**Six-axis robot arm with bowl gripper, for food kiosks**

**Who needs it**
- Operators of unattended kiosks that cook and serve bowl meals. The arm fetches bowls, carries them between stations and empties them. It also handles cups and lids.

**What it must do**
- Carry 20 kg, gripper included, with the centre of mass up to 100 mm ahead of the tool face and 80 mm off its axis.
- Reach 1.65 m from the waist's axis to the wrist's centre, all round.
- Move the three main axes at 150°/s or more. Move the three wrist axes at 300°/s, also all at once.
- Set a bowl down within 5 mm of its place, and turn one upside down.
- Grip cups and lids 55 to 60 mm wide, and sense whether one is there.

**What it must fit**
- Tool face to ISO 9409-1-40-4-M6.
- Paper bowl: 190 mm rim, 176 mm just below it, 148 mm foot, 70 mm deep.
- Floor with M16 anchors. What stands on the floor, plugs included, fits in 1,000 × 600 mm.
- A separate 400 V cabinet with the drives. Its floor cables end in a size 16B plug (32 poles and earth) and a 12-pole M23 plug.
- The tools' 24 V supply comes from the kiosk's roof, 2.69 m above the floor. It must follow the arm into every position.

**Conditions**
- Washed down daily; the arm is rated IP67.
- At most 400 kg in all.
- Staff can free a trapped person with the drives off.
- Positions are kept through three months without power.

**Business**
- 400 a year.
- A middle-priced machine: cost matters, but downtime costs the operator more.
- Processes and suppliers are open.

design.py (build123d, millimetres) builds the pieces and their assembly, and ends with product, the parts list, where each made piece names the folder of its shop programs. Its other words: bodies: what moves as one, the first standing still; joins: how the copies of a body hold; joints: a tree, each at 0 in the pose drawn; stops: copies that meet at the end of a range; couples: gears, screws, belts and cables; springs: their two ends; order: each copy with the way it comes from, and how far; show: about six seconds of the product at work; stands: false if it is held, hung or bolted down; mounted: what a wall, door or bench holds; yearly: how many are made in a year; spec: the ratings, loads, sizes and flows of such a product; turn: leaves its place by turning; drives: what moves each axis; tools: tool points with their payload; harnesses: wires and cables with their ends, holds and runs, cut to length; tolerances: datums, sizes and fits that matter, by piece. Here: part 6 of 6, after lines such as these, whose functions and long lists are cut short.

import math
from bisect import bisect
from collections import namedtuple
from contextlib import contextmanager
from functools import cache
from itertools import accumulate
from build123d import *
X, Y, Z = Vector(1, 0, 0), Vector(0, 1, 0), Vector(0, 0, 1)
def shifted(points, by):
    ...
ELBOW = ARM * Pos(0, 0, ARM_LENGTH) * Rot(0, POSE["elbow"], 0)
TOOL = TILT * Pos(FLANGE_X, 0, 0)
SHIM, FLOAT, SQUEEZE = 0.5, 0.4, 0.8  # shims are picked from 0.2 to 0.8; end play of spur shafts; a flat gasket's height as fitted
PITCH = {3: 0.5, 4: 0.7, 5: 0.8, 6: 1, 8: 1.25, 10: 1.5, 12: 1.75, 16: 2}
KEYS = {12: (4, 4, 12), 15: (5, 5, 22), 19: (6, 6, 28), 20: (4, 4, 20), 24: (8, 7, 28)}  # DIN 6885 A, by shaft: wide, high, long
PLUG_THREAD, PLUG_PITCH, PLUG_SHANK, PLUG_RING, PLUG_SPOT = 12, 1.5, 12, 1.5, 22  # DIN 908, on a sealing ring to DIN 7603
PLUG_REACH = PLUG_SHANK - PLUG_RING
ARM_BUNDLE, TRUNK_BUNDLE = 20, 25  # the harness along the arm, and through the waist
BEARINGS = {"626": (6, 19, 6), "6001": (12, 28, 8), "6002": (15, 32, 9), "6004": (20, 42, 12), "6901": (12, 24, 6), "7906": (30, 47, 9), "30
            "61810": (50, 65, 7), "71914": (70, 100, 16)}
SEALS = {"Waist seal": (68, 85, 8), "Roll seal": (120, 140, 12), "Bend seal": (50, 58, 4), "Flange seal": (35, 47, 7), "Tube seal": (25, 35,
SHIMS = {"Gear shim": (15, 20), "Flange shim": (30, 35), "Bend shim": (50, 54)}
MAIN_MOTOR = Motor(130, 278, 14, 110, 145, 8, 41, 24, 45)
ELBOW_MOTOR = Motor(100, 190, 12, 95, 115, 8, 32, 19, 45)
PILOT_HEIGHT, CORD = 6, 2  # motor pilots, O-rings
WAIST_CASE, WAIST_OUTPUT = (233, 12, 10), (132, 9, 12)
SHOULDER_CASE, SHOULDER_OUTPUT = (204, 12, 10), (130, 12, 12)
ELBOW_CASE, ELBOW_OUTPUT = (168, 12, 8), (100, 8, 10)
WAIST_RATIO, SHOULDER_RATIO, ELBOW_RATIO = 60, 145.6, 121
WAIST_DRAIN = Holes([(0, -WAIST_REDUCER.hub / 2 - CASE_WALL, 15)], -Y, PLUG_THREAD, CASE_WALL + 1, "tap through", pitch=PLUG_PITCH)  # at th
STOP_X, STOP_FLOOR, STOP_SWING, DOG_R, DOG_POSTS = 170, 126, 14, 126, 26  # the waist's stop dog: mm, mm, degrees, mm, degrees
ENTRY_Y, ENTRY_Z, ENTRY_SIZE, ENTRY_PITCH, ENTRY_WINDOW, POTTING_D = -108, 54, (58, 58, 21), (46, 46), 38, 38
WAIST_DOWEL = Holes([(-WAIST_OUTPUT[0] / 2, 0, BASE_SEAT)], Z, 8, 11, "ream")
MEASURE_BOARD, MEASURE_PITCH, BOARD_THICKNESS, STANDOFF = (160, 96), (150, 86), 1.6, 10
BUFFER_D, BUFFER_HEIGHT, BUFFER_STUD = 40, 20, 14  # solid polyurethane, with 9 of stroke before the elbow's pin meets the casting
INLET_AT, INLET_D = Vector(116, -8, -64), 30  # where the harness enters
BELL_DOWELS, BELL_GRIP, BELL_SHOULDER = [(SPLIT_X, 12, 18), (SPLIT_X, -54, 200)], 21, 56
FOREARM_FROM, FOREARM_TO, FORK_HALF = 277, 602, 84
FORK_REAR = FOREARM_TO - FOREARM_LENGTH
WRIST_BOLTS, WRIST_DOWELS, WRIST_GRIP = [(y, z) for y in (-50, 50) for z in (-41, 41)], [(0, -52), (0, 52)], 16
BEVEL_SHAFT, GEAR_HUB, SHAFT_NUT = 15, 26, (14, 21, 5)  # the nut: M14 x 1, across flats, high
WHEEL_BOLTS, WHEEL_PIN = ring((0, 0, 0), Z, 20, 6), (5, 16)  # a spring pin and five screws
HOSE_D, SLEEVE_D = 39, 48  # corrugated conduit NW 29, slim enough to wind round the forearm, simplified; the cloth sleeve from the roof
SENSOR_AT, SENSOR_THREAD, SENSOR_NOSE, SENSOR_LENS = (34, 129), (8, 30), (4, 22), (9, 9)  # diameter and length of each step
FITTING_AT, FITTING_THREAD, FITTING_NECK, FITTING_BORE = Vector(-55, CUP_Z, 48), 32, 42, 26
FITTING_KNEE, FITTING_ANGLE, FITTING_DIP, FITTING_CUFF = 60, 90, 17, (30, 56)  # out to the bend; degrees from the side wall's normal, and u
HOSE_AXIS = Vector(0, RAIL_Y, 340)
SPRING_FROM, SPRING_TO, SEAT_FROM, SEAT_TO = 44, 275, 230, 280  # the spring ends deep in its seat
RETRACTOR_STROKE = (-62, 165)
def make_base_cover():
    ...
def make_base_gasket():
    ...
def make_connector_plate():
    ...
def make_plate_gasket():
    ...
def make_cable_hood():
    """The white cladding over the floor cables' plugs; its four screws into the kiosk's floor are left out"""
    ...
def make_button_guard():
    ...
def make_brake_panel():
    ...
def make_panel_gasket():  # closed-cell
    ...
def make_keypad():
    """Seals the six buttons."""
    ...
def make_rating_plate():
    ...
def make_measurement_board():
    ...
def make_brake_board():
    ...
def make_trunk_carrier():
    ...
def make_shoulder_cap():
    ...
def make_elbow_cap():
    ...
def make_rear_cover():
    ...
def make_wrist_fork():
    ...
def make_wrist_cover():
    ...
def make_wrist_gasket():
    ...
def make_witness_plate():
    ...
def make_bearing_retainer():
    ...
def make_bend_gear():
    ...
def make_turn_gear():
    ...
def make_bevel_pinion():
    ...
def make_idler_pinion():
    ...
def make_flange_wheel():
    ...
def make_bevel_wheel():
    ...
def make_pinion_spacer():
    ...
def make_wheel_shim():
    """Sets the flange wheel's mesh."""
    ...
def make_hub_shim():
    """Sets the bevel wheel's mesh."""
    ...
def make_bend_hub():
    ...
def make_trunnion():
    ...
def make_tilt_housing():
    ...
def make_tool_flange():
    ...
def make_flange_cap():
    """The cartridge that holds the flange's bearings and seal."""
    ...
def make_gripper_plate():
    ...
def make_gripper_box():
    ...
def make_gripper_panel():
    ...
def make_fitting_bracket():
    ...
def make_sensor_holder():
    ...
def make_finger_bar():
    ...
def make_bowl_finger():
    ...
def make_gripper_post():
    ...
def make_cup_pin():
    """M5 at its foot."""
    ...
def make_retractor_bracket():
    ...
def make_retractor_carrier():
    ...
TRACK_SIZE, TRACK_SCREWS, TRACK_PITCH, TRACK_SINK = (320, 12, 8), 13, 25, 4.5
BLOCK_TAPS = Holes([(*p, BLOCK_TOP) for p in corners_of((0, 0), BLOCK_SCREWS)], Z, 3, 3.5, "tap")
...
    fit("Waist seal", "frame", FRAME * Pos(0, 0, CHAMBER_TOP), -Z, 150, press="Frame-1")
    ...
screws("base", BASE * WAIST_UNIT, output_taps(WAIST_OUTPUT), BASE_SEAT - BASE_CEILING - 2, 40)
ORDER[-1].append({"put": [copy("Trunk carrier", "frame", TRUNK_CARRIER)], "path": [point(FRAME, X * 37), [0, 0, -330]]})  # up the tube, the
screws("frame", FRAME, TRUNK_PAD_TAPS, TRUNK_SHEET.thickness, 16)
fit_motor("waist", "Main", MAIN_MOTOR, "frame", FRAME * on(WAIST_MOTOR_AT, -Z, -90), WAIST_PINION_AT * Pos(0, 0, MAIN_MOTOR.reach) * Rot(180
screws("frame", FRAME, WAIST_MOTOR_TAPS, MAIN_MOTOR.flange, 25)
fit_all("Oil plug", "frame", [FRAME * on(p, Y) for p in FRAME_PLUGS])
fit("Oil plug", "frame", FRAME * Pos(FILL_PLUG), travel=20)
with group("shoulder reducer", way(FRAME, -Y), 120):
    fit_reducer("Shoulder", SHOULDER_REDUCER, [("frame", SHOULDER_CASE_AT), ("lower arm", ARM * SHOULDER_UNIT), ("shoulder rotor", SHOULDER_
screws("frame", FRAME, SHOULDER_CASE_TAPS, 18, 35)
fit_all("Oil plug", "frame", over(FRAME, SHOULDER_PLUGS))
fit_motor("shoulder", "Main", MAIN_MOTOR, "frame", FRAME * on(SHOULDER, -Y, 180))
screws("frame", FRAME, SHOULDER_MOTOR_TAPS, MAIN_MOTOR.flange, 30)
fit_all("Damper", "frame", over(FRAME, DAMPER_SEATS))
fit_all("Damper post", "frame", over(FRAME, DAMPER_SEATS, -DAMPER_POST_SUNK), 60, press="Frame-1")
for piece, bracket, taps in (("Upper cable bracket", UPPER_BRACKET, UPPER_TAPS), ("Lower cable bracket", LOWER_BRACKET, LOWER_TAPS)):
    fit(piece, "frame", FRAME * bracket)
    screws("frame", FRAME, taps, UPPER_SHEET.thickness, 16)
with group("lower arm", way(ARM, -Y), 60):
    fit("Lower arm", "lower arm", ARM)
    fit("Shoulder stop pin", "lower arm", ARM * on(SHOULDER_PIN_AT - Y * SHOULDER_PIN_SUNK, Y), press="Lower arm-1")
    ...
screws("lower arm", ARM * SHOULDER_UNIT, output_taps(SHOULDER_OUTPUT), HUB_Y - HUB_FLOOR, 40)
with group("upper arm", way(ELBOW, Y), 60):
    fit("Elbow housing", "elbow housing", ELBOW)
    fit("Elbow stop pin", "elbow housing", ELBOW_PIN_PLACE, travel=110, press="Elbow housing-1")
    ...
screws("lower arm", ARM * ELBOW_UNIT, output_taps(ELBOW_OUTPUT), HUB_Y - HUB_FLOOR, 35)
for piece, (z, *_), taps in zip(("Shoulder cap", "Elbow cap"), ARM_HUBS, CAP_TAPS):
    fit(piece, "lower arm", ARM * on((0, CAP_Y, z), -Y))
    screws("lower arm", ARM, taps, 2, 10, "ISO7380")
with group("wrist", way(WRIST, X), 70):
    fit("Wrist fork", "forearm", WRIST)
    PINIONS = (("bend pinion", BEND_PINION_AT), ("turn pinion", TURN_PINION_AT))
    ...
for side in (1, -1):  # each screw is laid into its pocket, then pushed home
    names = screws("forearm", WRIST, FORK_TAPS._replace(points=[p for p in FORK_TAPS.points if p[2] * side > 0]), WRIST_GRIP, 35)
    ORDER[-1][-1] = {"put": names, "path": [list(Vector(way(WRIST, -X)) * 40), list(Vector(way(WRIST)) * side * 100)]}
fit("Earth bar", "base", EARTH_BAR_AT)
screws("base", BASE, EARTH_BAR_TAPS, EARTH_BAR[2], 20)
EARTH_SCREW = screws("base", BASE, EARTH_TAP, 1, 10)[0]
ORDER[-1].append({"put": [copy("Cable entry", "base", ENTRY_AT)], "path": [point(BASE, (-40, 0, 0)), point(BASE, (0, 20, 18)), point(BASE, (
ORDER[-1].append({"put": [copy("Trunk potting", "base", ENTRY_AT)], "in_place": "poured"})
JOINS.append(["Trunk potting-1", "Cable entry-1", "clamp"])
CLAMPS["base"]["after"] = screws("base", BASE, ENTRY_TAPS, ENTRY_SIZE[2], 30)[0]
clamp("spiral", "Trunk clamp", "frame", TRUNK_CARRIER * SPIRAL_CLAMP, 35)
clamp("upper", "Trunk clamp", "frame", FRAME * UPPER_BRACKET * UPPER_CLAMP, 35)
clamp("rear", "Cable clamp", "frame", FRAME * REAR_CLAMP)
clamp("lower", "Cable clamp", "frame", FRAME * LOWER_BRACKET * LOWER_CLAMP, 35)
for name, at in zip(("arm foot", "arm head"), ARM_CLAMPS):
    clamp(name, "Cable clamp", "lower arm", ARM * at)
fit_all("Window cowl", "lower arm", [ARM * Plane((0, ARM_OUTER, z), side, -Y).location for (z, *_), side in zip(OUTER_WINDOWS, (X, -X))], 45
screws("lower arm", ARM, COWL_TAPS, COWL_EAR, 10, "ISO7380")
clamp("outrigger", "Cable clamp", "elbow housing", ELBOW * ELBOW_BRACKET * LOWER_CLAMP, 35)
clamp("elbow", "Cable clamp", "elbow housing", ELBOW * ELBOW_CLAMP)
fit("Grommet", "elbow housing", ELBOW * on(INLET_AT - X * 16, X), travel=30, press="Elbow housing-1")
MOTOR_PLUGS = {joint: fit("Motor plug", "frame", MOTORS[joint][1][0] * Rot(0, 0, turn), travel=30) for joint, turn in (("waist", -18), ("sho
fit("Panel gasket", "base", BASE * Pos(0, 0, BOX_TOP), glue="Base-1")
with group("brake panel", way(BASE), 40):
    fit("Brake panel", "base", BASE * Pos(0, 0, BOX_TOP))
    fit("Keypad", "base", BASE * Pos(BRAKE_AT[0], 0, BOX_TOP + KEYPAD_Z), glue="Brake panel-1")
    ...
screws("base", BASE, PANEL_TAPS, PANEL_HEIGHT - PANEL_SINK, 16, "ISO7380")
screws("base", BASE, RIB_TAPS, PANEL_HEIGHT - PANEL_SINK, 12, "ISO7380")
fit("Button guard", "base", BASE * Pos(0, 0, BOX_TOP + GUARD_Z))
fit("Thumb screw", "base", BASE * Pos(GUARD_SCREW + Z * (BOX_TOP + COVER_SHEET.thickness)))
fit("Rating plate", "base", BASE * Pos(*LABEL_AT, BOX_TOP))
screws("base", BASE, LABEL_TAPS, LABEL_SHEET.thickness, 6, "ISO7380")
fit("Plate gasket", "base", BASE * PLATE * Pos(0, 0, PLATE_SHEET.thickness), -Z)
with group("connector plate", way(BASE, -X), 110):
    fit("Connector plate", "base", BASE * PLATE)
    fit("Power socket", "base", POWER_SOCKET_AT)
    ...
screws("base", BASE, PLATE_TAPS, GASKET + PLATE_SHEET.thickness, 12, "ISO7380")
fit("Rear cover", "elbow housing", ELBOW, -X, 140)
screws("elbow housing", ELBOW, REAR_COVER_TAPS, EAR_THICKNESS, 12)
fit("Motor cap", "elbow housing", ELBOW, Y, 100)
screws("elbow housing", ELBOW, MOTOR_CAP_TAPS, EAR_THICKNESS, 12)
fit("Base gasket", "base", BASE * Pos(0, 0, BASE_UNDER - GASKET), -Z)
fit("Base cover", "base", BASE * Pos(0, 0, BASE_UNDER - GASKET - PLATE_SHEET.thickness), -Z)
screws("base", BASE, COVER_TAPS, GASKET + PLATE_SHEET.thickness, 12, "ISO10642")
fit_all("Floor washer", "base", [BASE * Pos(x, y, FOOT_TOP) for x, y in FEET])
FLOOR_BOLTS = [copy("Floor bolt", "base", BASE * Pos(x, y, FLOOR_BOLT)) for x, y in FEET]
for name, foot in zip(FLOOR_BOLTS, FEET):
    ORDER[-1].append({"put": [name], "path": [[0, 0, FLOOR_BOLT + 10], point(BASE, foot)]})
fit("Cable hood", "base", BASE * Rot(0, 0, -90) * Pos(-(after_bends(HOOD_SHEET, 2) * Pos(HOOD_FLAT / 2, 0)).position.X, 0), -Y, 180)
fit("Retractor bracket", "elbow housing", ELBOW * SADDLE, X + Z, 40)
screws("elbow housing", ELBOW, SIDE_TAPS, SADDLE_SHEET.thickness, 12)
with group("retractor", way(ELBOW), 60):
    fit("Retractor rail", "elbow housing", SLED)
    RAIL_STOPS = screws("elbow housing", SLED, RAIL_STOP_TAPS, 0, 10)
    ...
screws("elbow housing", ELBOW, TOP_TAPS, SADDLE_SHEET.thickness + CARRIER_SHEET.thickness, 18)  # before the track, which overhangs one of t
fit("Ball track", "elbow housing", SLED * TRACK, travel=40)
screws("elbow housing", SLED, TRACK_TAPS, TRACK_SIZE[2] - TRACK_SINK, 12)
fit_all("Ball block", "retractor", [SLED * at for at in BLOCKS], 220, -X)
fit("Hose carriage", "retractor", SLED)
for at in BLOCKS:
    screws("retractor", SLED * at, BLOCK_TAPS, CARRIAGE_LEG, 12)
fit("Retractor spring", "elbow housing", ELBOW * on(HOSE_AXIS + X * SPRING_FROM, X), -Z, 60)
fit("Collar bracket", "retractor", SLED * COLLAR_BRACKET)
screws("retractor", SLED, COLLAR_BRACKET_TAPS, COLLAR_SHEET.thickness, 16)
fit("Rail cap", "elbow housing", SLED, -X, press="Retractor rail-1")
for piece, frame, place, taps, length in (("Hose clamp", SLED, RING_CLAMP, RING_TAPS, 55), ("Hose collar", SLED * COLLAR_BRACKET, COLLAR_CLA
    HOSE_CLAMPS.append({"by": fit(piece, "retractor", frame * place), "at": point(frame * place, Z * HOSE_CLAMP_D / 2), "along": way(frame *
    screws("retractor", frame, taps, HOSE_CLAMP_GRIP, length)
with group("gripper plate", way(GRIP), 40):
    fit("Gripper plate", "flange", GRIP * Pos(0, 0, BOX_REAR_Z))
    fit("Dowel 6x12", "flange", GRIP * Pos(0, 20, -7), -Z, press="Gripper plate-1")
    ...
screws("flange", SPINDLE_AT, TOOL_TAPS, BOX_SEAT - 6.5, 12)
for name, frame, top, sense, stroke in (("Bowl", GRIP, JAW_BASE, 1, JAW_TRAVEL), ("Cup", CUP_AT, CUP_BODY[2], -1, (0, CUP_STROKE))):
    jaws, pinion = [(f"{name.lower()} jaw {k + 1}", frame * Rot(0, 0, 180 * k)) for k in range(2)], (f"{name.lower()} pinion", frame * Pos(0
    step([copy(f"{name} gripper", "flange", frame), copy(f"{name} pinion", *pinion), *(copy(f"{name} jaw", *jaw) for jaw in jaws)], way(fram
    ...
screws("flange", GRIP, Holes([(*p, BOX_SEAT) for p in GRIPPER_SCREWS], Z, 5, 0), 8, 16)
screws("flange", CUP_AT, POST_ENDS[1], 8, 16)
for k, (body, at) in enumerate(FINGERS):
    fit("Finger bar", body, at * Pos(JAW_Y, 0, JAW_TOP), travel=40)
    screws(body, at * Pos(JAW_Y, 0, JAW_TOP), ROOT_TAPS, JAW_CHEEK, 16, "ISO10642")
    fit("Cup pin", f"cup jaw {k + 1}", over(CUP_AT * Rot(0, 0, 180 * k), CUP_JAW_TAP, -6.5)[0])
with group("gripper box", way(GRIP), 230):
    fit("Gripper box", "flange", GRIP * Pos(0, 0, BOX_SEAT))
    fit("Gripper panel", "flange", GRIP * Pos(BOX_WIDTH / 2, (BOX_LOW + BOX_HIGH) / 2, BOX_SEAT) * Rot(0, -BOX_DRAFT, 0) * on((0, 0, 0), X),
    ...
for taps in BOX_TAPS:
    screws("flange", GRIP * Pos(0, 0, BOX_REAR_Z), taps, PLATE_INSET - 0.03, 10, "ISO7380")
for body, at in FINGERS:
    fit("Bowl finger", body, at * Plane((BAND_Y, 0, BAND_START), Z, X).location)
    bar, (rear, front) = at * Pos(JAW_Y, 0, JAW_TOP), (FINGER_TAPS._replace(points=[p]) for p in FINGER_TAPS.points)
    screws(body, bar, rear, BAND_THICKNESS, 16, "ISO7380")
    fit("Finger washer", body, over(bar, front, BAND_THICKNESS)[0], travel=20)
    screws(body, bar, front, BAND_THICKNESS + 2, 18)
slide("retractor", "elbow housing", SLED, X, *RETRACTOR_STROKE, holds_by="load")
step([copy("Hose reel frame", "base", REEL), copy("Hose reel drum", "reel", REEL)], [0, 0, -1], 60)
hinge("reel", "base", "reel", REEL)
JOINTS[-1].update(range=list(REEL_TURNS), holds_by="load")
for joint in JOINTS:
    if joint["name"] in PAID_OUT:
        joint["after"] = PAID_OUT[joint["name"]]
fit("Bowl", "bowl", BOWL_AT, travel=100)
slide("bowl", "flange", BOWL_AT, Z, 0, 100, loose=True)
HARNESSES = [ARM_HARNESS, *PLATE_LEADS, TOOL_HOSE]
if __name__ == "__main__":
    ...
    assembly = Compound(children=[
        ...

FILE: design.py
        *[at * screw("ISO4762", 5, 16) for at in places("Cap screw M5x16")],  # Cap screw M5x16
        places("Shoulder cap")[0] * make_shoulder_cap(),  # Shoulder cap-1
        places("Elbow cap")[0] * make_elbow_cap(),  # Elbow cap-1
        places("Wrist fork")[0] * make_wrist_fork(),  # Wrist fork-1
        *[at * make_bevel_pinion() for at in places("Bevel pinion")],  # Bevel pinion
        *[at * shim("Gear shim") for at in places("Gear shim")],  # Gear shim
        *[at * bearing_ring("30202", True) for at in places("Bearing 30202 inner")],  # Bearing 30202 inner
        *[at * bearing_ring("30202", False) for at in places("Bearing 30202 outer")],  # Bearing 30202 outer
        *[at * make_pinion_spacer() for at in places("Pinion spacer")],  # Pinion spacer
        *[at * parallel_key(15) for at in places("Bevel key")],  # Bevel key
        places("Bearing retainer")[0] * make_bearing_retainer(),  # Bearing retainer-1
        places("Bend gear")[0] * make_bend_gear(),  # Bend gear-1
        *[at * nut(*SHAFT_NUT) for at in places("Shaft nut")],  # Shaft nut
        places("Turn gear")[0] * make_turn_gear(),  # Turn gear-1
        *[at * lip_seal("Bend seal") for at in places("Bend seal")],  # Bend seal
        *[at * bearing_ring("61810", True) for at in places("Bearing 61810 inner")],  # Bearing 61810 inner
        *[at * bearing_ring("61810", False) for at in places("Bearing 61810 outer")],  # Bearing 61810 outer
        places("Tilt housing")[0] * make_tilt_housing(),  # Tilt housing-1
        places("O-ring 56")[0] * o_ring(56),  # O-ring 56-1
        places("Flange cap")[0] * make_flange_cap(),  # Flange cap-1
        *[at * bearing_ring("7906", True) for at in places("Bearing 7906 inner")],  # Bearing 7906 inner
        *[at * bearing_ring("7906", False) for at in places("Bearing 7906 outer")],  # Bearing 7906 outer
        places("Flange seal")[0] * lip_seal("Flange seal"),  # Flange seal-1
        places("Tool flange")[0] * make_tool_flange(),  # Tool flange-1
        places("Flange shim")[0] * shim("Flange shim"),  # Flange shim-1
        places("Wheel shim")[0] * make_wheel_shim(),  # Wheel shim-1
        places("Flange wheel")[0] * make_flange_wheel(),  # Flange wheel-1
        places("Wheel pin")[0] * spring_pin(*WHEEL_PIN),  # Wheel pin-1
        *[at * shim("Bend shim") for at in places("Bend shim")],  # Bend shim
        places("Bend hub")[0] * make_bend_hub(),  # Bend hub-1
        places("Bearing 6901 inner")[0] * bearing_ring("6901", True),  # Bearing 6901 inner-1
        places("Bearing 6901 outer")[0] * bearing_ring("6901", False),  # Bearing 6901 outer-1
        places("Hub shim")[0] * make_hub_shim(),  # Hub shim-1
        *[at * make_bevel_wheel() for at in places("Bevel wheel")],  # Bevel wheel
        places("Trunnion")[0] * make_trunnion(),  # Trunnion-1
        places("Bearing 6002 inner")[0] * bearing_ring("6002", True),  # Bearing 6002 inner-1
        places("Bearing 6002 outer")[0] * bearing_ring("6002", False),  # Bearing 6002 outer-1
        places("Idler pinion")[0] * make_idler_pinion(),  # Idler pinion-1
        *[at * screw("ISO4762", 4, 25) for at in places("Cap screw M4x25")],  # Cap screw M4x25
        *[at * make_wrist_gasket() for at in places("Wrist gasket")],  # Wrist gasket
        *[at * make_wrist_cover() for at in places("Wrist cover")],  # Wrist cover
        *[at * screw("ISO4762", 4, 12) for at in places("Cap screw M4x12")],  # Cap screw M4x12
        places("Witness plate")[0] * make_witness_plate(),  # Witness plate-1
        *[at * screw("ISO7380", 3, 8) for at in places("Button screw M3x8")],  # Button screw M3x8
        places("Cap screw M5x10")[0] * screw("ISO4762", 5, 10),  # Cap screw M5x10-1
        places("Cable entry")[0] * make_cable_entry(),  # Cable entry-1
        *[at * screw("ISO4762", 4, 30) for at in places("Cap screw M4x30")],  # Cap screw M4x30
        places("Trunk potting")[0] * make_trunk_potting(),  # Trunk potting-1
        places("Earth bar")[0] * make_earth_bar(),  # Earth bar-1
        places("Trunk carrier")[0] * make_trunk_carrier(),  # Trunk carrier-1
        *[at * cable_clamp(TRUNK_BUNDLE) for at in places("Trunk clamp")],  # Trunk clamp
        *[at * screw("ISO4762", 6, 35) for at in places("Cap screw M6x35")],  # Cap screw M6x35
        *[at * cable_clamp(ARM_BUNDLE) for at in places("Cable clamp")],  # Cable clamp
        *[at * screw("ISO4762", 6, 40) for at in places("Cap screw M6x40")],  # Cap screw M6x40
        places("Grommet")[0] * make_grommet(),  # Grommet-1
        places("Panel gasket")[0] * make_panel_gasket(),  # Panel gasket-1
        places("Brake panel")[0] * make_brake_panel(),  # Brake panel-1
        places("Keypad")[0] * make_keypad(),  # Keypad-1
        places("Insert M4")[0] * insert(4, 6),  # Insert M4-1
        *[at * insert(3, 4) for at in places("Insert M3")],  # Insert M3
        places("Brake board")[0] * make_brake_board(),  # Brake board-1
        *[at * make_brake_button() for at in places("Brake button")],  # Brake button
        *[at * screw("ISO4762", 3, 6) for at in places("Cap screw M3x6")],  # Cap screw M3x6
        *[at * screw("ISO7380", 5, 16) for at in places("Button screw M5x16")],  # Button screw M5x16
        *[at * screw("ISO7380", 3, 12) for at in places("Button screw M3x12")],  # Button screw M3x12
        places("Button guard")[0] * make_button_guard(),  # Button guard-1
        places("Thumb screw")[0] * make_thumb_screw(),  # Thumb screw-1
        places("Rating plate")[0] * make_rating_plate(),  # Rating plate-1
        *[at * screw("ISO7380", 3, 6) for at in places("Button screw M3x6")],  # Button screw M3x6
        places("Plate gasket")[0] * make_plate_gasket(),  # Plate gasket-1
        places("Connector plate")[0] * make_connector_plate(),  # Connector plate-1
        places("Power socket")[0] * make_power_socket(),  # Power socket-1
        *[at * screw("ISO4762", 4, 8) for at in places("Cap screw M4x8")],  # Cap screw M4x8
        places("Signal socket")[0] * make_signal_socket(),  # Signal socket-1
        places("Battery")[0] * make_battery(),  # Battery-1
        *[at * make_standoff() for at in places("Standoff")],  # Standoff
        places("Measurement board")[0] * make_measurement_board(),  # Measurement board-1
        *[at * screw("ISO7380", 5, 12) for at in places("Button screw M5x12")],  # Button screw M5x12
        places("Rear cover")[0] * make_rear_cover(),  # Rear cover-1
        *[at * screw("ISO4762", 5, 12) for at in places("Cap screw M5x12")],  # Cap screw M5x12
        places("Base gasket")[0] * make_base_gasket(),  # Base gasket-1
        places("Base cover")[0] * make_base_cover(),  # Base cover-1
        *[at * make_floor_washer() for at in places("Floor washer")],  # Floor washer
        *[at * make_floor_bolt() for at in places("Floor bolt")],  # Floor bolt
        places("Cable hood")[0] * make_cable_hood(),  # Cable hood-1
        places("Retractor bracket")[0] * make_retractor_bracket(),  # Retractor bracket-1
        *[at * screw("ISO4762", 6, 12) for at in places("Cap screw M6x12")],  # Cap screw M6x12
        places("Retractor rail")[0] * make_retractor_rail(),  # Retractor rail-1
        places("Ball track")[0] * make_ball_track(),  # Ball track-1
        *[at * screw("ISO4762", 3, 12) for at in places("Cap screw M3x12")],  # Cap screw M3x12
        *[at * make_ball_block() for at in places("Ball block")],  # Ball block
        places("Hose carriage")[0] * make_hose_carriage(),  # Hose carriage-1
        *[at * screw("ISO4762", 6, 10) for at in places("Cap screw M6x10")],  # Cap screw M6x10
        places("Collar bracket")[0] * make_collar_bracket(),  # Collar bracket-1
        *[at * screw("ISO4762", 6, 25) for at in places("Cap screw M6x25")],  # Cap screw M6x25
        places("Rail cap")[0] * make_rail_cap(),  # Rail cap-1
        places("Spring seat")[0] * make_spring_seat(),  # Spring seat-1
        places("Hose clamp")[0] * make_hose_clamp(),  # Hose clamp-1
        places("Hose collar")[0] * make_hose_collar(),  # Hose collar-1
        *[at * screw("ISO4762", 6, 55) for at in places("Cap screw M6x55")],  # Cap screw M6x55
        *[at * screw("ISO4762", 6, 50) for at in places("Cap screw M6x50")],  # Cap screw M6x50
        places("Retractor spring")[0] * make_retractor_spring(),  # Retractor spring-1
        *[at * make_rail_foot() for at in places("Rail foot")],  # Rail foot
        places("Retractor carrier")[0] * make_retractor_carrier(),  # Retractor carrier-1
        places("Hose guide")[0] * make_hose_guide(),  # Hose guide-1
        *[at * screw("ISO4762", 6, 18) for at in places("Cap screw M6x18")],  # Cap screw M6x18
        places("Dowel 6x12")[0] * dowel(6, 12),  # Dowel 6x12-1
        places("Gripper plate")[0] * make_gripper_plate(),  # Gripper plate-1
        places("Hose fitting")[0] * make_hose_fitting(),  # Hose fitting-1
        places("Fitting bracket")[0] * make_fitting_bracket(),  # Fitting bracket-1
        *[at * nut(*FITTING_NUT) for at in places("Fitting nut")],  # Fitting nut
        *[at * make_motor_plug() for at in places("Motor plug")],  # Motor plug
        *[at * make_gripper_post() for at in places("Gripper post")],  # Gripper post
        *[at * screw("ISO4762", 4, 20) for at in places("Cap screw M4x20")],  # Cap screw M4x20
        places("Bowl gripper")[0] * make_bowl_gripper(),  # Bowl gripper-1
        places("Bowl pinion")[0] * jaw_pinion(),  # Bowl pinion-1
        *[at * make_bowl_jaw() for at in places("Bowl jaw")],  # Bowl jaw
        places("Cup gripper")[0] * make_cup_gripper(),  # Cup gripper-1
        places("Cup pinion")[0] * jaw_pinion(),  # Cup pinion-1
        *[at * make_cup_jaw() for at in places("Cup jaw")],  # Cup jaw
        *[at * screw("ISO4762", 4, 16) for at in places("Cap screw M4x16")],  # Cap screw M4x16
        *[at * make_finger_bar() for at in places("Finger bar")],  # Finger bar
        *[at * screw("ISO10642", 5, 16) for at in places("Countersunk screw M5x16")],  # Countersunk screw M5x16
        *[at * make_cup_pin() for at in places("Cup pin")],  # Cup pin
        places("Gripper box")[0] * make_gripper_box(),  # Gripper box-1
        places("Gripper panel")[0] * make_gripper_panel(),  # Gripper panel-1
        places("Cup sensor")[0] * make_cup_sensor(),  # Cup sensor-1
        places("Cup sensor lens")[0] * make_cup_sensor_lens(),  # Cup sensor lens-1
        places("Sensor holder")[0] * make_sensor_holder(),  # Sensor holder-1
        places("Sensor nut")[0] * nut(8, 13, 4),  # Sensor nut-1
        *[at * nut(4, 7, 3.2) for at in places("Nut M4")],  # Nut M4
        *[at * screw("ISO7380", 4, 10) for at in places("Button screw M4x10")],  # Button screw M4x10
        *[at * make_bowl_finger() for at in places("Bowl finger")],  # Bowl finger
        *[at * screw("ISO7380", 6, 16) for at in places("Button screw M6x16")],  # Button screw M6x16
        *[at * make_finger_washer() for at in places("Finger washer")],  # Finger washer
        places("Bowl")[0] * make_bowl(),  # Bowl-1
        places("Hose reel frame")[0] * make_hose_reel_frame(),  # Hose reel frame-1
        places("Hose reel drum")[0] * make_hose_reel_drum(),  # Hose reel drum-1
    ])

# ---------------------------------------------------------------- product

WHITE, BLACK = "#e4e4e1 paint", "black plastic"
GEAR_STEEL, SHAFT_STEEL, CAST_ALLOY, BAR_ALLOY = "case-hardening steel 16MnCr5", "alloy steel 42CrMo4", "aluminium A356", "aluminium 6061-T6"
MADE = [
    ("cast iron", WHITE, ["Base", "Frame"]),
    ("ductile iron", WHITE, ["Lower arm", "Tilt housing", "Flange cap"]),
    (CAST_ALLOY, WHITE, ["Elbow housing", "Roll housing", "Forearm", "Wrist fork"]),
    (BAR_ALLOY, WHITE, ["Wrist cover", "Gripper plate"]),
    (BAR_ALLOY, "aluminium", ["Finger bar", "Gripper post", "Sensor holder"]),
    (BAR_ALLOY, "black anodised", ["Hose carriage"]),
    ("aluminium 6063-T6", "#3a3c3e paint", ["Retractor rail"]),
    (GEAR_STEEL, "steel", ["Centre wheel", "Waist pinion", "Short pinion", "Middle pinion", "Long pinion", "Input wheel", "Bend wheel", "Turn wheel", "Countershaft", "Roll wheel",
                           "Tube gear", "Bar gear", "Bend gear", "Turn gear", "Bevel pinion", "Bevel wheel", "Idler pinion", "Flange wheel"]),
    (SHAFT_STEEL, "steel", ["Bend tube", "Turn bar"]),
    (SHAFT_STEEL, "chrome", ["Journal", "Bend hub", "Trunnion"]),  # seal lands that wash water reaches are hard-chromed
    (SHAFT_STEEL, "blackened steel", ["Stop post", "Damper post"]),
    (SHAFT_STEEL, "nickel", ["Tool flange"]),
    ("steel C45", "chrome", ["Cable tube"]),
    ("steel C45", "blackened steel", ["Elbow stop pin"]),
    ("structural steel S355", "blackened steel", ["Stop pin", "Shoulder stop pin"]),
    ("structural steel S355", "zinc steel", ["Stop dog"]),
    ("free-cutting steel 11SMnPb30", "steel", ["Countershaft spacer", "Pinion spacer"]),
    ("steel DC01", WHITE, ["Base cover", "Connector plate", "Shoulder cap", "Elbow cap"]),
    ("steel DC01", "#eef3f8 paint", ["Cable hood"]),
    ("steel DC01", "#9b9b98 paint", ["Retractor bracket"]),
    ("mild steel S235", WHITE, ["Upper cable bracket", "Lower cable bracket"]),
    ("mild steel S235", "zinc steel", ["Bearing retainer", "Trunk carrier", "Fitting bracket"]),
    ("mild steel S235", "steel", ["Pinion bracket"]),
    ("mild steel S235", "black paint", ["Retractor carrier", "Collar bracket"]),
    ("stainless steel 304", "stainless steel", ["Bowl finger", "Cup pin", "Witness plate", "Hub shim", "Wheel shim"]),
    ("aluminium 5052-H32", "black paint", ["Rating plate", "Button guard"]),
    ("spring steel", "blackened steel", ["Retractor spring"]),
    ("rubber NBR", "black rubber", ["Base gasket", "Plate gasket", "Wrist gasket", "Rail cap", "Keypad", "Damper"]),
    ("foam", "black rubber", ["Panel gasket"]),
    ("acetal (POM)", BLACK, ["Rail foot", "Spring seat"]),
    ("PC-ABS V0", "#e4e4e1 plastic", ["Rear cover", "Motor cap"]),
    ("ABS", "white plastic", ["Gripper box"]),
    ("ABS", "#e8f0fa plastic", ["Gripper panel"]),
    ("PC-ABS V0", BLACK, ["Brake panel"]),
    ("PA12", BLACK, ["Window liner"]),
    ("PA12", "white plastic", ["Window cowl"]),
    ("FR4", "green plastic", ["Measurement board", "Brake board"])]
PIECES = {name: {"folder": name.lower().replace(" ", "_"), "material": material, "finish": finish} for material, finish, names in MADE for name in names}


def thread(male, d, pitch, start, end):
    return {"male": male, "d": d, "pitch": pitch, "from": list(Vector(start)), "to": list(Vector(end))}


def tapped(holes):
    return [thread(False, holes.d, holes.pitch or PITCH[holes.d], p, Vector(p) - holes.out * holes.depth) for p in holes.points]


def buy(piece, name, finish, material, grams, **more):
    PIECES[piece] = {"bought": name, "finish": finish, "material": material, "grams": grams, **more}


for size, name, grams in (("Main", "AC servo motor 130 mm 400 V 2.5 kW 10 N m 4500 rpm, with 24 V 16 N m brake, resolver and PTC", 13000),
                          ("Elbow", "AC servo motor 100 mm 400 V 1.4 kW 4.5 N m 4500 rpm, with 24 V 6 N m brake, resolver and PTC", 6000),
                          ("Wrist", "AC servo motor 60 mm 400 V 0.5 kW 1.5 N m 4500 rpm, bored for a plug-in pinion, with 24 V 2 N m brake, resolver and PTC", 1900)):
    for part, finish, material, share in (("case", WHITE if size == "Main" else "black paint", "aluminium", 0.25), ("stator", "copper", "steel", 0.38),
                                          ("brake", "blackened steel", "steel", 0.13), ("resolver", "brass", "steel", 0.03), ("rotor", "steel", "steel", 0.21)):
        buy(f"{size} motor {part}", name, finish, material, round(grams * share))
for size, motor in (("Main", MAIN_MOTOR), ("Elbow", ELBOW_MOTOR)):
    PIECES[f"{size} motor rotor"]["threads"] = tapped(shaft_tap(motor))
for joint, name, grams, bolts in (("Waist", f"hollow cycloidal reducer 250 mm 980 N m {WAIST_RATIO}:1 with main bearings and seals", 21000, WAIST_OUTPUT),
                                  ("Shoulder", f"cycloidal reducer RV-125N 1225 N m {SHOULDER_RATIO}:1 with main bearings and seal", 14500, SHOULDER_OUTPUT),
                                  ("Elbow", f"cycloidal reducer RV-60N 600 N m {ELBOW_RATIO}:1 with main bearings and seal", 9200, ELBOW_OUTPUT)):
    buy(f"{joint} reducer case", name, "grey paint", "steel", round(0.4 * grams), threads=tapped(WAIST_DRAIN) * (joint == "Waist"))
    buy(f"{joint} reducer carrier", name, "steel", "steel", round(0.54 * grams), threads=tapped(output_taps(bolts)))
    buy(f"{joint} reducer input", name, "steel", "steel", round(0.06 * grams), threads=tapped(SLEEVE_TAPS) * (joint == "Waist"))
for size, kind, grams in (("626", None, 0), ("6001", None, 0), ("6002", None, 0), ("6004", None, 0), ("6901", None, 0), ("7906", "25 degree angular contact ball", 50),
                          ("30202", "taper roller", 54), ("61810", "thin-section ball", 52), ("71914", "angular contact ball", 340)):
    for side, share in (("inner", 0.35), ("outer", 0.65)):
        if kind:
            buy(f"Bearing {size} {side}", f"{kind} bearing {size} " + "x".join(map(str, BEARINGS[size])), "steel", "bearing steel 100Cr6", round(grams * share))
        else:
            PIECES[f"Bearing {size} {side}"] = {"bought": f"BEARING {size}"}
for name, (bore, d, width) in SEALS.items():
    buy(name, f"radial shaft seal {bore}x{d}x{width} FKM", "#5a3a2a rubber", "rubber FKM", round((d * d - bore * bore) * width / 700, 1))
for name, (bore, d) in SHIMS.items():
    buy(name, f"shim ring {bore}x{d}x{SHIM}", "steel", "steel", round((d * d - bore * bore) * SHIM / 162, 1))
PIECES.update({piece: {"bought": f"ORING {piece[7:]}x{CORD}", "material": "rubber FKM"} for piece, _, _ in COPIES.values() if piece.startswith("O-ring")})
PIECES.update({piece: {"bought": f"ISO2338 {piece[6:]}"} for piece, _, _ in COPIES.values() if piece.startswith("Dowel")})
PIECES.update(SCREWS)
PIECES.update({name: {"bought": standard} for name, standard in (("Sensor nut", "ISO4035 M8x1"), ("Nut M4", "ISO4032 M4"), ("Floor washer", "ISO7089 M16"), ("Insert M3", "INSERT M3x4"),
                                                                 ("Insert M4", "INSERT M4x6"), ("Set screw", "ISO4026 M8x16"))})
buy("Shaft nut", "all-metal self-locking thin nut M14x1", "steel", "steel", 9, threads=[thread(False, SHAFT_NUT[0], 1, (0, 0, 0), Z * SHAFT_NUT[2])])

buy("End washer", "large washer ISO 7094, 9x28x3", "steel", "steel", 13)
buy("Finger washer", "large washer ISO 7094, 6.6x22x2", "blackened steel", "stainless steel 304", 5)
buy("Thumb screw", "knurled thumb screw DIN 653 M4x8", "blackened steel", "stainless steel 304", 6, threads=[thread(True, 4, PITCH[4], (0, 0, 0), (0, 0, -8))])
buy("Elbow buffer", f"polyurethane stop buffer {BUFFER_D}x{BUFFER_HEIGHT}, 90 Shore A, on a steel plate with an M8 stud", "black rubber", "TPU", 55,
    threads=[thread(True, 8, PITCH[8], (0, 0, 0), -Z * BUFFER_STUD)])
buy("Cable entry", f"split flange gland with seal and strain relief, {POTTING_D} mm, IP67", BLACK, "PA6", 55)
buy("Trunk potting", "two-part polyurethane cable potting resin, 80 Shore A", "black rubber", "TPU", 18)
buy("Earth bar", "earth terminal bar, 8 screw terminals to 6 mm2", "brass", "brass", 80)
buy("Floor bolt", "hexagon anchor bolt M16, grade 8.8", "blackened steel", "steel", 130)
for shaft, name in KEY_NAMES.items():
    buy(name, "parallel key DIN 6885 A " + "x".join(map(str, KEYS[shaft])), "steel", "steel C45", round(math.prod(KEYS[shaft]) / 135, 1))
for size, grams in (("4x16", 1.3), ("6x16", 3), ("8x20", 7)):
    buy(f"Diamond pin {size}", f"diamond locating pin {size} m6, hardened and ground", "steel", "steel", grams)
buy("Wheel pin", "spring pin ISO 8752, 5 x 16", "blackened steel", "spring steel", 1.5)
buy("Spring pin", "spring pin ISO 8752, 3 x 14", "blackened steel", "spring steel", 0.5)
buy("Locknut", "self-locking bearing nut KMK 14, M70x2", "steel", "steel", 240, threads=[thread(False, 70, 2, (0, 0, 0), (0, 0, 12))])
buy("Oil plug", "magnetic screw plug DIN 908 M12x1.5 with sealing ring", "blackened steel", "steel", 13, threads=[thread(True, PLUG_THREAD, PLUG_PITCH, (0, 0, 0), -Z * PLUG_REACH)])
buy("Taper plug", "screw plug DIN 906 M12x1.5", "zinc steel", "steel", 6, threads=[thread(True, PLUG_THREAD, PLUG_PITCH, (0, 0, 0), (0, 0, -10))])
buy("Cable clamp", f"block cable clamp DIN 3015, {ARM_BUNDLE} mm", "#d8d8d4 plastic", "PA6", 35)
buy("Trunk clamp", f"block cable clamp DIN 3015, {TRUNK_BUNDLE} mm", "#d8d8d4 plastic", "PA6", 33)
buy("Grommet", f"split cable grommet {INLET_D} x {ARM_BUNDLE + 1}", "black rubber", "rubber NBR", 9)
buy("Power socket", "heavy-duty bulkhead connector 16B, 32 poles 16 A 500 V and earth, IP67", "grey paint", "aluminium", 220)
buy("Signal socket", "M23 panel socket, 12 poles, IP67", "nickel", "brass", 40)
buy("Battery", "lithium battery pack 7.2 V 2.4 Ah in holder, with lead", "#2a4fa0 plastic", "ABS", 55)
buy("Standoff", "hexagon standoff M3x10, male and female", "brass", "brass", 2, threads=[thread(True, 3, 0.5, (0, 0, 0), (0, 0, -3)), thread(False, 3, 0.5, Z * STANDOFF, Z * 3)])
buy("Brake button", "sealed tactile push button for boards 12x12, 24 V 50 mA", "#303030 plastic", "PA6", 3)
for name, unit, grams, taps in (("Bowl", "servo parallel gripper 24 V 300 N, 2 x 35 mm, rack drive, with jaw sensors, IP67", 900, []),
                                ("Cup", "servo parallel gripper 24 V 40 N, 2 x 8 mm, rack drive, with jaw sensors, IP67", 220, tapped(CUP_JAW_TAP))):
    buy(f"{name} gripper", unit, "aluminium", "aluminium", grams)
    buy(f"{name} pinion", unit, "steel", "steel", 4)
    buy(f"{name} jaw", unit, "steel", "steel", grams / 10, threads=taps)
CUP_SENSOR = "optical proximity sensor M8x1 24 V, with sleeve, lens and M8 socket, IP67"
buy("Cup sensor", CUP_SENSOR, "nickel", "brass", 14, threads=[thread(True, SENSOR_THREAD[0], 1, Z * 8, Z * SENSOR_THREAD[1])])
buy("Cup sensor lens", CUP_SENSOR, BLACK, "acrylic", 1)
buy("Hose fitting", f"conduit elbow fitting {FITTING_ANGLE} degrees NW 29, M32x1.5", BLACK, "PA6", 55, threads=[thread(True, FITTING_THREAD, 1.5, (0, 0, 0), -Z * FITTING_STUB)])
buy("Fitting nut", "locknut for cable glands M32x1.5", "nickel", "brass", 16, threads=[thread(False, FITTING_THREAD, 1.5, (0, 0, 0), Z * FITTING_NUT[2])])
buy("Motor plug", "angled hybrid motor plug M27, 3 poles 630 V 20 A, earth and 12 signal poles, IP67, with boot", "white plastic", "zinc", 120,
    threads=[thread(True, MOTOR_PLUG_D, 1, (0, 0, 0), -Z * 10)])
PIECES["Main motor case"]["threads"] = [thread(False, MOTOR_PLUG_D, 1, mouth.position, (mouth * Pos(0, 0, -10.2)).position) for mouth in motor_sockets(MAIN_MOTOR)]
buy("Ball track", f"miniature ball guide rail MGN12, stainless, {TRACK_SIZE[0]} mm", "stainless steel", "steel", 208)
buy("Ball block", "miniature ball guide block MGN12H, stainless, with seals and ball retainer, C 3.7 kN", "stainless steel", "steel", 54, threads=tapped(BLOCK_TAPS))
buy("Hose clamp", "split conduit clamp NW 29", BLACK, "PA6", 70)
buy("Hose collar", f"split hose clamp {SLEEVE_D} mm", BLACK, "PA6", 60)
buy("Hose guide", "conduit guide sleeve NW 29 with foot and brass inserts", BLACK, "PA6", 180, threads=tapped(GUIDE_FOOT_TAPS))
for part, finish, grams in (("frame", "#9b9b98 paint", 9000), ("drum", "#3a3c3e paint", 5000)):
    buy(f"Hose reel {part}", "spring-driven hose reel, 100 N over 2.4 m, with guide ring and 12 slip rings 24 V 5 A", finish, "steel", grams)
buy("Bowl", "paper bowl 190 mm", "#c9ad88 paint", "card", 25, prop=True)

# Joint torque, rated and peak, is the motor's times the ratio, less losses and within what the gearing bears; speed in degrees a second
DRIVES = {"waist": (980, 1800, 175, None), "shoulder": (1220, 2200, 175, None), "elbow": (460, 900, 175, None),
          "roll": (72, 130, 360, None), "bend": (62, 120, 360, "roll"), "turn": (19, 40, 500, "bend")}  # the turn motor follows the roll too

# The dowel holes are reamed in the set-up that cuts their face, and are held to a close position; a point in each
DOWEL_POSITION = 0.05
DOWEL_HOLES = {"Base": shifted(WAIST_DOWEL.points, -Z * 4), "Elbow housing": shifted(BELL_DOWELS, -X * 4), "Roll housing": shifted(BELL_DOWELS, X * 4),
               "Forearm": [(FOREARM_TO - 4, *p) for p in WRIST_DOWELS], "Wrist fork": [(FORK_REAR + 4, *p) for p in WRIST_DOWELS]}
TOLERANCES = {piece: {"features": [{"at": list(p), "size": "H7", "position": DOWEL_POSITION} for p in holes]} for piece, holes in DOWEL_HOLES.items()}

product = {
    "name": "Six-axis kitchen robot arm, 20 kg at 1.65 m, with bowl gripper",
    "yearly": 400,
    "pieces": PIECES,
    "bodies": {body: [name for name, (_, its, _) in COPIES.items() if its == body] for _, body, _ in COPIES.values()},
    "joins": JOINS,
    # The controller keeps links apart that aren't neighbours: with the lower arm leaning far back, the retractor would meet the waist motor
    "joints": JOINTS,
    "couples": COUPLES,  # each follows one axis, though the bend train also turns with the roll, and the turn train with roll and bend
    "stops": [*({"joint": "stop dog", "at": end, "between": ["Stop dog-1", "Stop post-1"]} for end in (-STOP_SWING, STOP_SWING)),
              *({"joint": "retractor", "at": end, "between": ["Hose carriage-1", stop]} for end, stop in zip(RETRACTOR_STROKE, RAIL_STOPS))],
    "springs": [{"copy": "Retractor spring-1", "from": ["retractor", point(ELBOW, HOSE_AXIS + X * SPRING_FROM)], "to": ["elbow housing", point(ELBOW, HOSE_AXIS + X * SPRING_TO)]}],
    "drives": [*({"joint": joint, "by": [MOTORS[joint][0][1], MOTORS[joint][0][-1]], "rated": rated, "peak": peak, "speed": speed, "brake": True, **({"with": also} if also else {})}
                 for joint, (rated, peak, speed, also) in DRIVES.items()),
               {"joint": "bowl jaw 1", "by": ["Bowl gripper-1", "Bowl jaw-1"], "rated": 150, "peak": 300, "speed": 40},
               {"joint": "cup jaw 1", "by": ["Cup gripper-1", "Cup jaw-1"], "rated": 20, "peak": 40, "speed": 40}],
    "tools": [{"on": "Tool flange-1", "at": point(TOOL), "payload_kg": 20}],  # the gripper counts toward it
    "tolerances": TOLERANCES,
    "harnesses": HARNESSES,
    "order": ORDER[0],
    "show": [{"move": {"shoulder": 5, "elbow": -6, "reel": -17}, "seconds": 0.4},
             {"move": {"shoulder": 45, "elbow": -22, "bend": -25, "retractor": -40, "reel": -175}, "seconds": 0.9},
             {"move": {"waist": -185, "shoulder": 88, "elbow": -65}, "seconds": 1.7},
             {"move": {"turn": 180, "retractor": 40}, "seconds": 0.9},
             {"move": {"roll": -40, "retractor": 55}, "seconds": 0.3},
             {"move": {"roll": 0, "retractor": 40}, "seconds": 0.3},
             {"move": {"turn": 0, "retractor": -40}, "seconds": 0.7},
             {"move": {"waist": 0, "shoulder": 45, "elbow": -22}, "seconds": 1.3},
             {"move": {"shoulder": 5, "elbow": -6, "bend": 0, "retractor": 0, "reel": -17}, "seconds": 0.7},
             {"move": {"shoulder": 0, "elbow": 0, "reel": 0}, "seconds": 0.4}],
    "stands": False,
    "mounted": ["Base-1", "Cable hood-1", "Hose reel frame-1", *FLOOR_BOLTS],
    # IP67 is the arm's rating; the gripper box is open at its slots
    "spec": {"grams": 300000, "volts": 400, "watts": 3400, "ip": 67, "mates": [["Tool flange-1", "PCD 40"]]}}
